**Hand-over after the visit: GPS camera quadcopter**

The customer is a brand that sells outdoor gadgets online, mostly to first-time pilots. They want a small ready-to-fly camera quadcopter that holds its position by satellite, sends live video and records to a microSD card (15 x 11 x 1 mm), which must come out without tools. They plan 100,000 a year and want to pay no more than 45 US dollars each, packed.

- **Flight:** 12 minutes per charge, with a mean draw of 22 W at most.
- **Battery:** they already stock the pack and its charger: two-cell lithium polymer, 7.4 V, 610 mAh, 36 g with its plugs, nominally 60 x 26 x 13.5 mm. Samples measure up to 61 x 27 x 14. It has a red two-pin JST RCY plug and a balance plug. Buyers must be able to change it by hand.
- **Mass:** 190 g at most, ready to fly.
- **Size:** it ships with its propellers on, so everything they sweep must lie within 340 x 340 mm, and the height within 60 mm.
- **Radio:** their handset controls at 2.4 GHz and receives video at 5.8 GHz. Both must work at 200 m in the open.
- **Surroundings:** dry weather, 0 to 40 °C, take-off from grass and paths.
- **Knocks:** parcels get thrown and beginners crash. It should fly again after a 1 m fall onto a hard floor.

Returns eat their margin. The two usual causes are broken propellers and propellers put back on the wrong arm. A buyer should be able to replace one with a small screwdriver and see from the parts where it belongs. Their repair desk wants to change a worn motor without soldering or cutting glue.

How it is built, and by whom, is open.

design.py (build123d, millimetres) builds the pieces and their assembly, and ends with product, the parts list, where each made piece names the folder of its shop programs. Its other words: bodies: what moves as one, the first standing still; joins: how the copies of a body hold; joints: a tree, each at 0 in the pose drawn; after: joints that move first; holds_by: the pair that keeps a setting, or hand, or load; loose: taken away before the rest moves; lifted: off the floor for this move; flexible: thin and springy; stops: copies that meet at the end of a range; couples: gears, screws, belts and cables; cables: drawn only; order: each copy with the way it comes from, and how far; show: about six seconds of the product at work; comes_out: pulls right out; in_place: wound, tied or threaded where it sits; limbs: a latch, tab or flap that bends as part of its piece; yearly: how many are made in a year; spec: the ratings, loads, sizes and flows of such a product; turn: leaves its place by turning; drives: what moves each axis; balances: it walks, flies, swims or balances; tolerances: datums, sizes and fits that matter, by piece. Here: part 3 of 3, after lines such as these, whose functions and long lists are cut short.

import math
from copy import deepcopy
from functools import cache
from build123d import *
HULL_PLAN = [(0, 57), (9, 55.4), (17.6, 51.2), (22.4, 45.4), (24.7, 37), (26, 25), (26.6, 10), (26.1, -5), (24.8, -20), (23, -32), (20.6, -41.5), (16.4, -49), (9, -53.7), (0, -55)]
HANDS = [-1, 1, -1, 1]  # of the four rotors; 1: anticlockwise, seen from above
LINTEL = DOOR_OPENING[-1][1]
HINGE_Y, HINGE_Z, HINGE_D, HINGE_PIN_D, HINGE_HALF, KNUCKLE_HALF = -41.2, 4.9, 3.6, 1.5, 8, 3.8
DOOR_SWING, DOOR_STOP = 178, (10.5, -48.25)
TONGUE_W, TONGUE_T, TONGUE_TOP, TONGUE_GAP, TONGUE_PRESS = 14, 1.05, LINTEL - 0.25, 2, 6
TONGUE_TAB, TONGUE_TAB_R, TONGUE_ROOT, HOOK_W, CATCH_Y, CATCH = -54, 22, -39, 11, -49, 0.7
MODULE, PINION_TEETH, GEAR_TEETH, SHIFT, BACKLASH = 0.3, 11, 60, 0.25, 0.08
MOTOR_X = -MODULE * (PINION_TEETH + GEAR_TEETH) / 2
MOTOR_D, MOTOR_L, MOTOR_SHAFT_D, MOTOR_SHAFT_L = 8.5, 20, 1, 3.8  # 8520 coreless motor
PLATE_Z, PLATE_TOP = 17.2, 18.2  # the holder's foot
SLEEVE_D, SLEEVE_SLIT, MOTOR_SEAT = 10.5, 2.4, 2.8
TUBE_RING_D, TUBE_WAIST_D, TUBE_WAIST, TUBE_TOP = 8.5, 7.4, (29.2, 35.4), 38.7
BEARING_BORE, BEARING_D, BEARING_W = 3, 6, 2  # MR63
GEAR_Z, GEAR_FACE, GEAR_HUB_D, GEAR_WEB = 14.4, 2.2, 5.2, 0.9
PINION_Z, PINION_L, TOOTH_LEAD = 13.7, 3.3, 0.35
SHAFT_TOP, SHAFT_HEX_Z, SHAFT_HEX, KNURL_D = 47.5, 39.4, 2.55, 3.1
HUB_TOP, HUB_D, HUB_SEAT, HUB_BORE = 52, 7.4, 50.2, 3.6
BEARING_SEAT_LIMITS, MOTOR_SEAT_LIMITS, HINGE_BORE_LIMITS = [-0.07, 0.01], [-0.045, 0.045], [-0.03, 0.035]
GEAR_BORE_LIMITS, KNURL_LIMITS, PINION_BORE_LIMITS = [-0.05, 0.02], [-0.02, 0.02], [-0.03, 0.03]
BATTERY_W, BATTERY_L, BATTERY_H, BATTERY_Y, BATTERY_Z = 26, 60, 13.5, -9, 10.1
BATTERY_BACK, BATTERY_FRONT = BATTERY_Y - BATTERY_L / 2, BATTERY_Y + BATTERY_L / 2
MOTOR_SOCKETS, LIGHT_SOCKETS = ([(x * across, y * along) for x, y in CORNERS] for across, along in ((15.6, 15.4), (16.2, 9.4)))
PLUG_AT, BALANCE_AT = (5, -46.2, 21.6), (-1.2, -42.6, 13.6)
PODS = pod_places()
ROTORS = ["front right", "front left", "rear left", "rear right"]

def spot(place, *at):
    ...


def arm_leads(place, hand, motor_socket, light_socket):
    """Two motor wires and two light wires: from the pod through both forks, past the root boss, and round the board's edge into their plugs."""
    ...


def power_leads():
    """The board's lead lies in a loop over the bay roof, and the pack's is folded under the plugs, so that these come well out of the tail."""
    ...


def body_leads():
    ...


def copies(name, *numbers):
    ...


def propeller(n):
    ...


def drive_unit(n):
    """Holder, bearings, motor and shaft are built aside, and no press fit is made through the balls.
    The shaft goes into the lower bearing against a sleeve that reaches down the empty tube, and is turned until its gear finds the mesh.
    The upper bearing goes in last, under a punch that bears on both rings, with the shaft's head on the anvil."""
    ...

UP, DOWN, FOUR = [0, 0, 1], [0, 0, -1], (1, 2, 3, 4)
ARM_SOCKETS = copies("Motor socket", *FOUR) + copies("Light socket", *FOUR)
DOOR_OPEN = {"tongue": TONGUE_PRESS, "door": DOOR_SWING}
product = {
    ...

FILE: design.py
    "tolerances": {
        "Motor holder": {"features": [*[{"at": [0, 0, z], "size": BEARING_SEAT_LIMITS} for z in (PLATE_Z + BEARING_W / 2, TUBE_TOP - BEARING_W / 2)],
                                      *[{"at": [MOTOR_X, 0, PLATE_TOP + length / 2], "size": MOTOR_SEAT_LIMITS} for length in (MOTOR_SEAT, MOTOR_L)]]},
        "Rotor gear": {"features": [{"at": [0, 0, GEAR_Z + GEAR_FACE / 2], "size": GEAR_BORE_LIMITS}]},
        "Rotor shaft": {"features": [{"at": [KNURL_D / 2, 0, GEAR_Z + GEAR_FACE / 2], "size": KNURL_LIMITS}]},
        "Pinion": {"features": [{"at": [0, 0, PINION_Z + PINION_L / 2], "size": PINION_BORE_LIMITS}]},
        "Lower shell": {"features": [{"at": [side * (KNUCKLE_HALF + HINGE_HALF) / 2, HINGE_Y, HINGE_Z], "size": HINGE_BORE_LIMITS} for side in (1, -1)]},
    },
    "joints": [
        *[{"name": f"{name} rotor", "type": "hinge", "on": "frame", "moves": f"{name} rotor", "at": spot(place, 0, 0, TUBE_TOP), "axis": [0, 0, hand]} for name, place, hand in zip(ROTORS, PODS, HANDS)],
        *[{"name": f"{name} motor", "type": "hinge", "on": "frame", "moves": f"{name} motor", "at": spot(place, MOTOR_X, 0, PLATE_TOP), "axis": [0, 0, hand]} for name, place, hand in zip(ROTORS, PODS, HANDS)],
        # A finger presses the tab down, which frees the hook, and draws the door open
        {"name": "door", "type": "hinge", "on": "frame", "moves": "door", "at": [0, HINGE_Y, HINGE_Z], "axis": [1, 0, 0], "range": [0, DOOR_SWING],
         "after": {"tongue": TONGUE_PRESS}, "holds_by": ["tongue", "Upper shell-1"], "lifted": True},
        # The mated plugs only lie behind the door: they are drawn out on their leads and parted, and then the pack is drawn out by its tab
        {"name": "power plugs", "type": "slide", "on": "frame", "moves": "power plugs", "at": PLUG_AT, "axis": [0, -1, 0.4], "range": [0, 22], "loose": True, "after": DOOR_OPEN},
        {"name": "battery", "type": "slide", "on": "frame", "moves": "battery", "at": [0, BATTERY_Y, BATTERY_Z], "axis": [0, -1, 0], "range": [0, BATTERY_FRONT - HULL_PLAN[-1][1]],
         "comes_out": True, "after": DOOR_OPEN, "holds_by": ["Battery pad-1", "Battery-1"], "lifted": True},
    ],
    "stops": [{"joint": "door", "at": 0, "between": ["Battery door-1", "Upper shell-1"]}, {"joint": "door", "at": DOOR_SWING, "between": ["Battery door-1", "Lower shell-1"]}],
    "limbs": [{"name": "tongue", "of": "Battery door-1", "box": [[-TONGUE_W / 2 - 0.2, TONGUE_TAB - 1, TONGUE_TOP - TONGUE_T - 0.5], [TONGUE_W / 2 + 0.2, TONGUE_ROOT - 0.1, LINTEL + 2]],
               "at": [0, TONGUE_ROOT - 0.1, TONGUE_TOP - TONGUE_T / 2], "axis": [1, 0, 0], "range": [0, TONGUE_PRESS]}],
    "couples": [{"follows": f"{name} motor", "drive": f"{name} rotor", "ratio": -GEAR_TEETH / PINION_TEETH, "between": [f"Pinion-{n}", f"Rotor gear-{n}"]} for n, name in zip(FOUR, ROTORS)],
    # At the propeller, through 60:11 at 90%: 6 mN m at 0.9 A and 7,500 rpm, 10 mN m at 1.5 A. It hovers at 5,750 rpm and 3.5 mN m.
    "drives": [{"joint": f"{name} rotor", "by": [f"Motor can-{n}", f"Motor shaft-{n}"], "rated": 0.006, "peak": 0.01, "speed": 45000} for n, name in zip(FOUR, ROTORS)],
    # 7.4 V from the battery (it bears 15 A; 2.1 A hovering, 6.8 A for moments; full speed would take 4.2 A), by 22 AWG leads and the red plug to the main board's 7 A fuse and main switch.
    #   The main switch is a MOSFET: the button on the canopy closes it, and the controller then holds it. The controller opens it at the handset's stop command, at a press of the button while the rotors stand still,
    #     and after landing with a low pack, once the video board is off. If all that fails, pulling the red plug is the hard stop.
    #   The red plug bears 3 A: the controller holds the lasting current to that by curbing climb and speed, never the lift for hover, and lands once hover alone needs more.
    #   The pack has no protection board, which would cut out in flight: the controller reads its voltage and lands when it is low.
    #   Each motor: a low-side MOSFET with flyback diode and a 50 milliohm shunt, two wires to a keyed plug. All four sockets have plus on pin 1 and the MOSFET on pin 2.
    #     The lead sets the sense of rotation: red and blue for a clockwise rotor, crossed in white and black for an anticlockwise one.
    #     Blocked, a motor would draw 6.9 A: the controller reads each shunt, holds the current to 1.6 A, and stops all four if one stays there for 0.2 s.
    #   Each light board, 5.5 mA, behind a common 0.1 A fuse: one MOSFET for the front pair, one for the rear, yellow and black wires to a keyed plug.
    #   Video board, 0.25 A, by a high-side switch that closes when the rotors start and opens once the recording is saved, or 10 s after the rotors stop at the latest: the white ribbon, which also reports the saving. It feeds the camera by the amber ribbon.
    # 3.3 V from the main board's regulator, 0.12 A: controller, gyroscope, barometer, radio and its amplifier on the board;
    #   GPS receiver (serial) and compass (I2C), each by a four-wire lead with a keyed plug.
    "cables": [wire for arm in zip(PODS, HANDS, MOTOR_SOCKETS, LIGHT_SOCKETS) for wire in arm_leads(*arm)] + power_leads() + body_leads(),
    "order": [
        {"put": ["Lower shell-1"]},
        {"put": copies("Front light board", 1, 2) + copies("Rear light board", 1, 2), "from": DOWN, "travel": 10},
        {"put": copies("Board screw", *FOUR), "from": DOWN, "travel": 10},
        {"put": ["Control aerial-1", "Video aerial-1"], "from": UP, "travel": 12},
        {"put": ["Battery pad-1"], "from": UP, "travel": 20},
        {"group": "sender", "steps": [{"put": ["Video board-1"]}, {"put": ["Aerial socket-2", "Heat sink-1"], "from": UP, "travel": 10}]},
        {"put": ["@sender"], "from": UP, "travel": 20},
        {"put": [*copies("Board screw", 5, 6), "Aerial plug-2"], "from": UP, "travel": 20},
        {"group": "nose", "steps": [{"put": ["Camera-1", "Camera lens-1"]}, {"put": ["Camera bezel-1"], "from": [0, 1, 0], "travel": 12}]},
        {"put": ["@nose"], "from": UP, "travel": 20},
        {"group": "roof", "steps": [{"put": ["Bay roof-1"]}, {"put": ["End pad-1"], "from": DOWN, "travel": 10}]},
        {"put": ["@roof"], "from": UP, "travel": 15},
        {"group": "flight board", "steps": [
            {"put": ["Main board-1"]},
            {"put": ["Main button-1", "Sensor socket-1", "Sensor socket-2", "Ribbon socket-1", "Shield clip-1", "Shield clip-2", "Aerial socket-1", *ARM_SOCKETS], "from": UP, "travel": 8},
            {"put": ["Lead potting-1"], "in_place": "poured"}]},
        {"put": ["@flight board"], "from": UP, "travel": 15},
        {"put": copies("Shell screw", 13, 14, 15, 16), "from": UP, "travel": 15},
        {"group": "shield", "steps": [{"put": ["Ribbon shield-1"]}, {"put": ["Barometer foam-1"], "from": DOWN, "travel": 8}]},
        {"put": ["@shield"], "from": UP, "travel": 8},  # once the ribbon is in its socket
        {"put": ["Aerial plug-1", *copies("Light plug", *FOUR)], "from": UP, "travel": 8},  # the light wires go into the forks first
        *[step for n in FOUR for step in drive_unit(n)],
        {"put": copies("Motor plug", *FOUR), "from": UP, "travel": 8},
        {"group": "top", "steps": [
            {"put": ["Upper shell-1"]},
            {"put": ["Visor-1"], "from": DOWN, "travel": 25},
            {"put": ["GPS receiver-1", "GPS patch aerial-1"], "from": DOWN, "travel": 30},
            {"put": ["Compass board-1"], "from": DOWN, "travel": 25},
            {"put": [*copies("Board screw", 7, 8), "Compass screw-1"], "from": DOWN, "travel": 30},
            {"put": ["Screening foil-1"], "from": DOWN, "travel": 25}]},
        {"put": copies("Sensor plug", 1, 2), "from": UP, "travel": 8},  # the finished top stands on edge in a nest beside the frame
        {"put": ["@top"], "from": UP, "travel": 35},
        {"put": copies("Light cover", *FOUR), "from": DOWN, "travel": 15},
        {"put": copies("Foot pad", *FOUR), "from": DOWN, "travel": 6},
        {"put": copies("Shell screw", *range(1, 13)), "from": DOWN, "travel": 25},
        {"put": [propeller(n) for n in FOUR], "from": UP, "travel": 15},
        {"put": copies("Propeller screw", *FOUR), "from": UP, "travel": 10},
        {"put": ["Memory card-1"], "from": [1, 0, 0], "travel": 25},
        {"group": "pack", "steps": [{"put": ["Battery-1"]}, {"put": ["Pull tab-1"], "from": DOWN, "travel": 15}]},
        {"put": ["@pack"], "from": [0, -1, 0], "travel": 80},
        {"put": ["Balance plug-1"], "from": [0, -1, 0], "travel": 20},
        {"group": "power plugs", "steps": [{"put": ["Power socket-1"]}, {"put": ["Battery plug-1"], "from": [1, 0, 0], "travel": 10}]},
        {"put": ["@power plugs"], "from": [0, -1, 0], "travel": 20},
        {"put": ["Battery door-1"], "turn": {"at": [0, HINGE_Y, HINGE_Z], "axis": [1, 0, 0], "angle": 60}, "from": [0, -1, 0], "travel": 25},
        {"put": ["Hinge pin-1"], "from": [1, 0, 0], "travel": 30},
    ],
    "show": [
        {"light": True, "seconds": 0.5},
        {"move": {f"{name} rotor": 360 for name in ROTORS}, "seconds": 1.5},
        {"move": {f"{name} rotor": 1800 for name in ROTORS}, "seconds": 2.5, "steady": True},
        {"move": {f"{name} rotor": 2880 - 360 * hand for name, hand in zip(ROTORS, HANDS)}, "seconds": 2, "steady": True},
    ],
    "spec": {"grams": 155, "size": [None, None, HUB_TOP], "volts": 7.4, "watts": 22, "run_hours": 0.2},
}
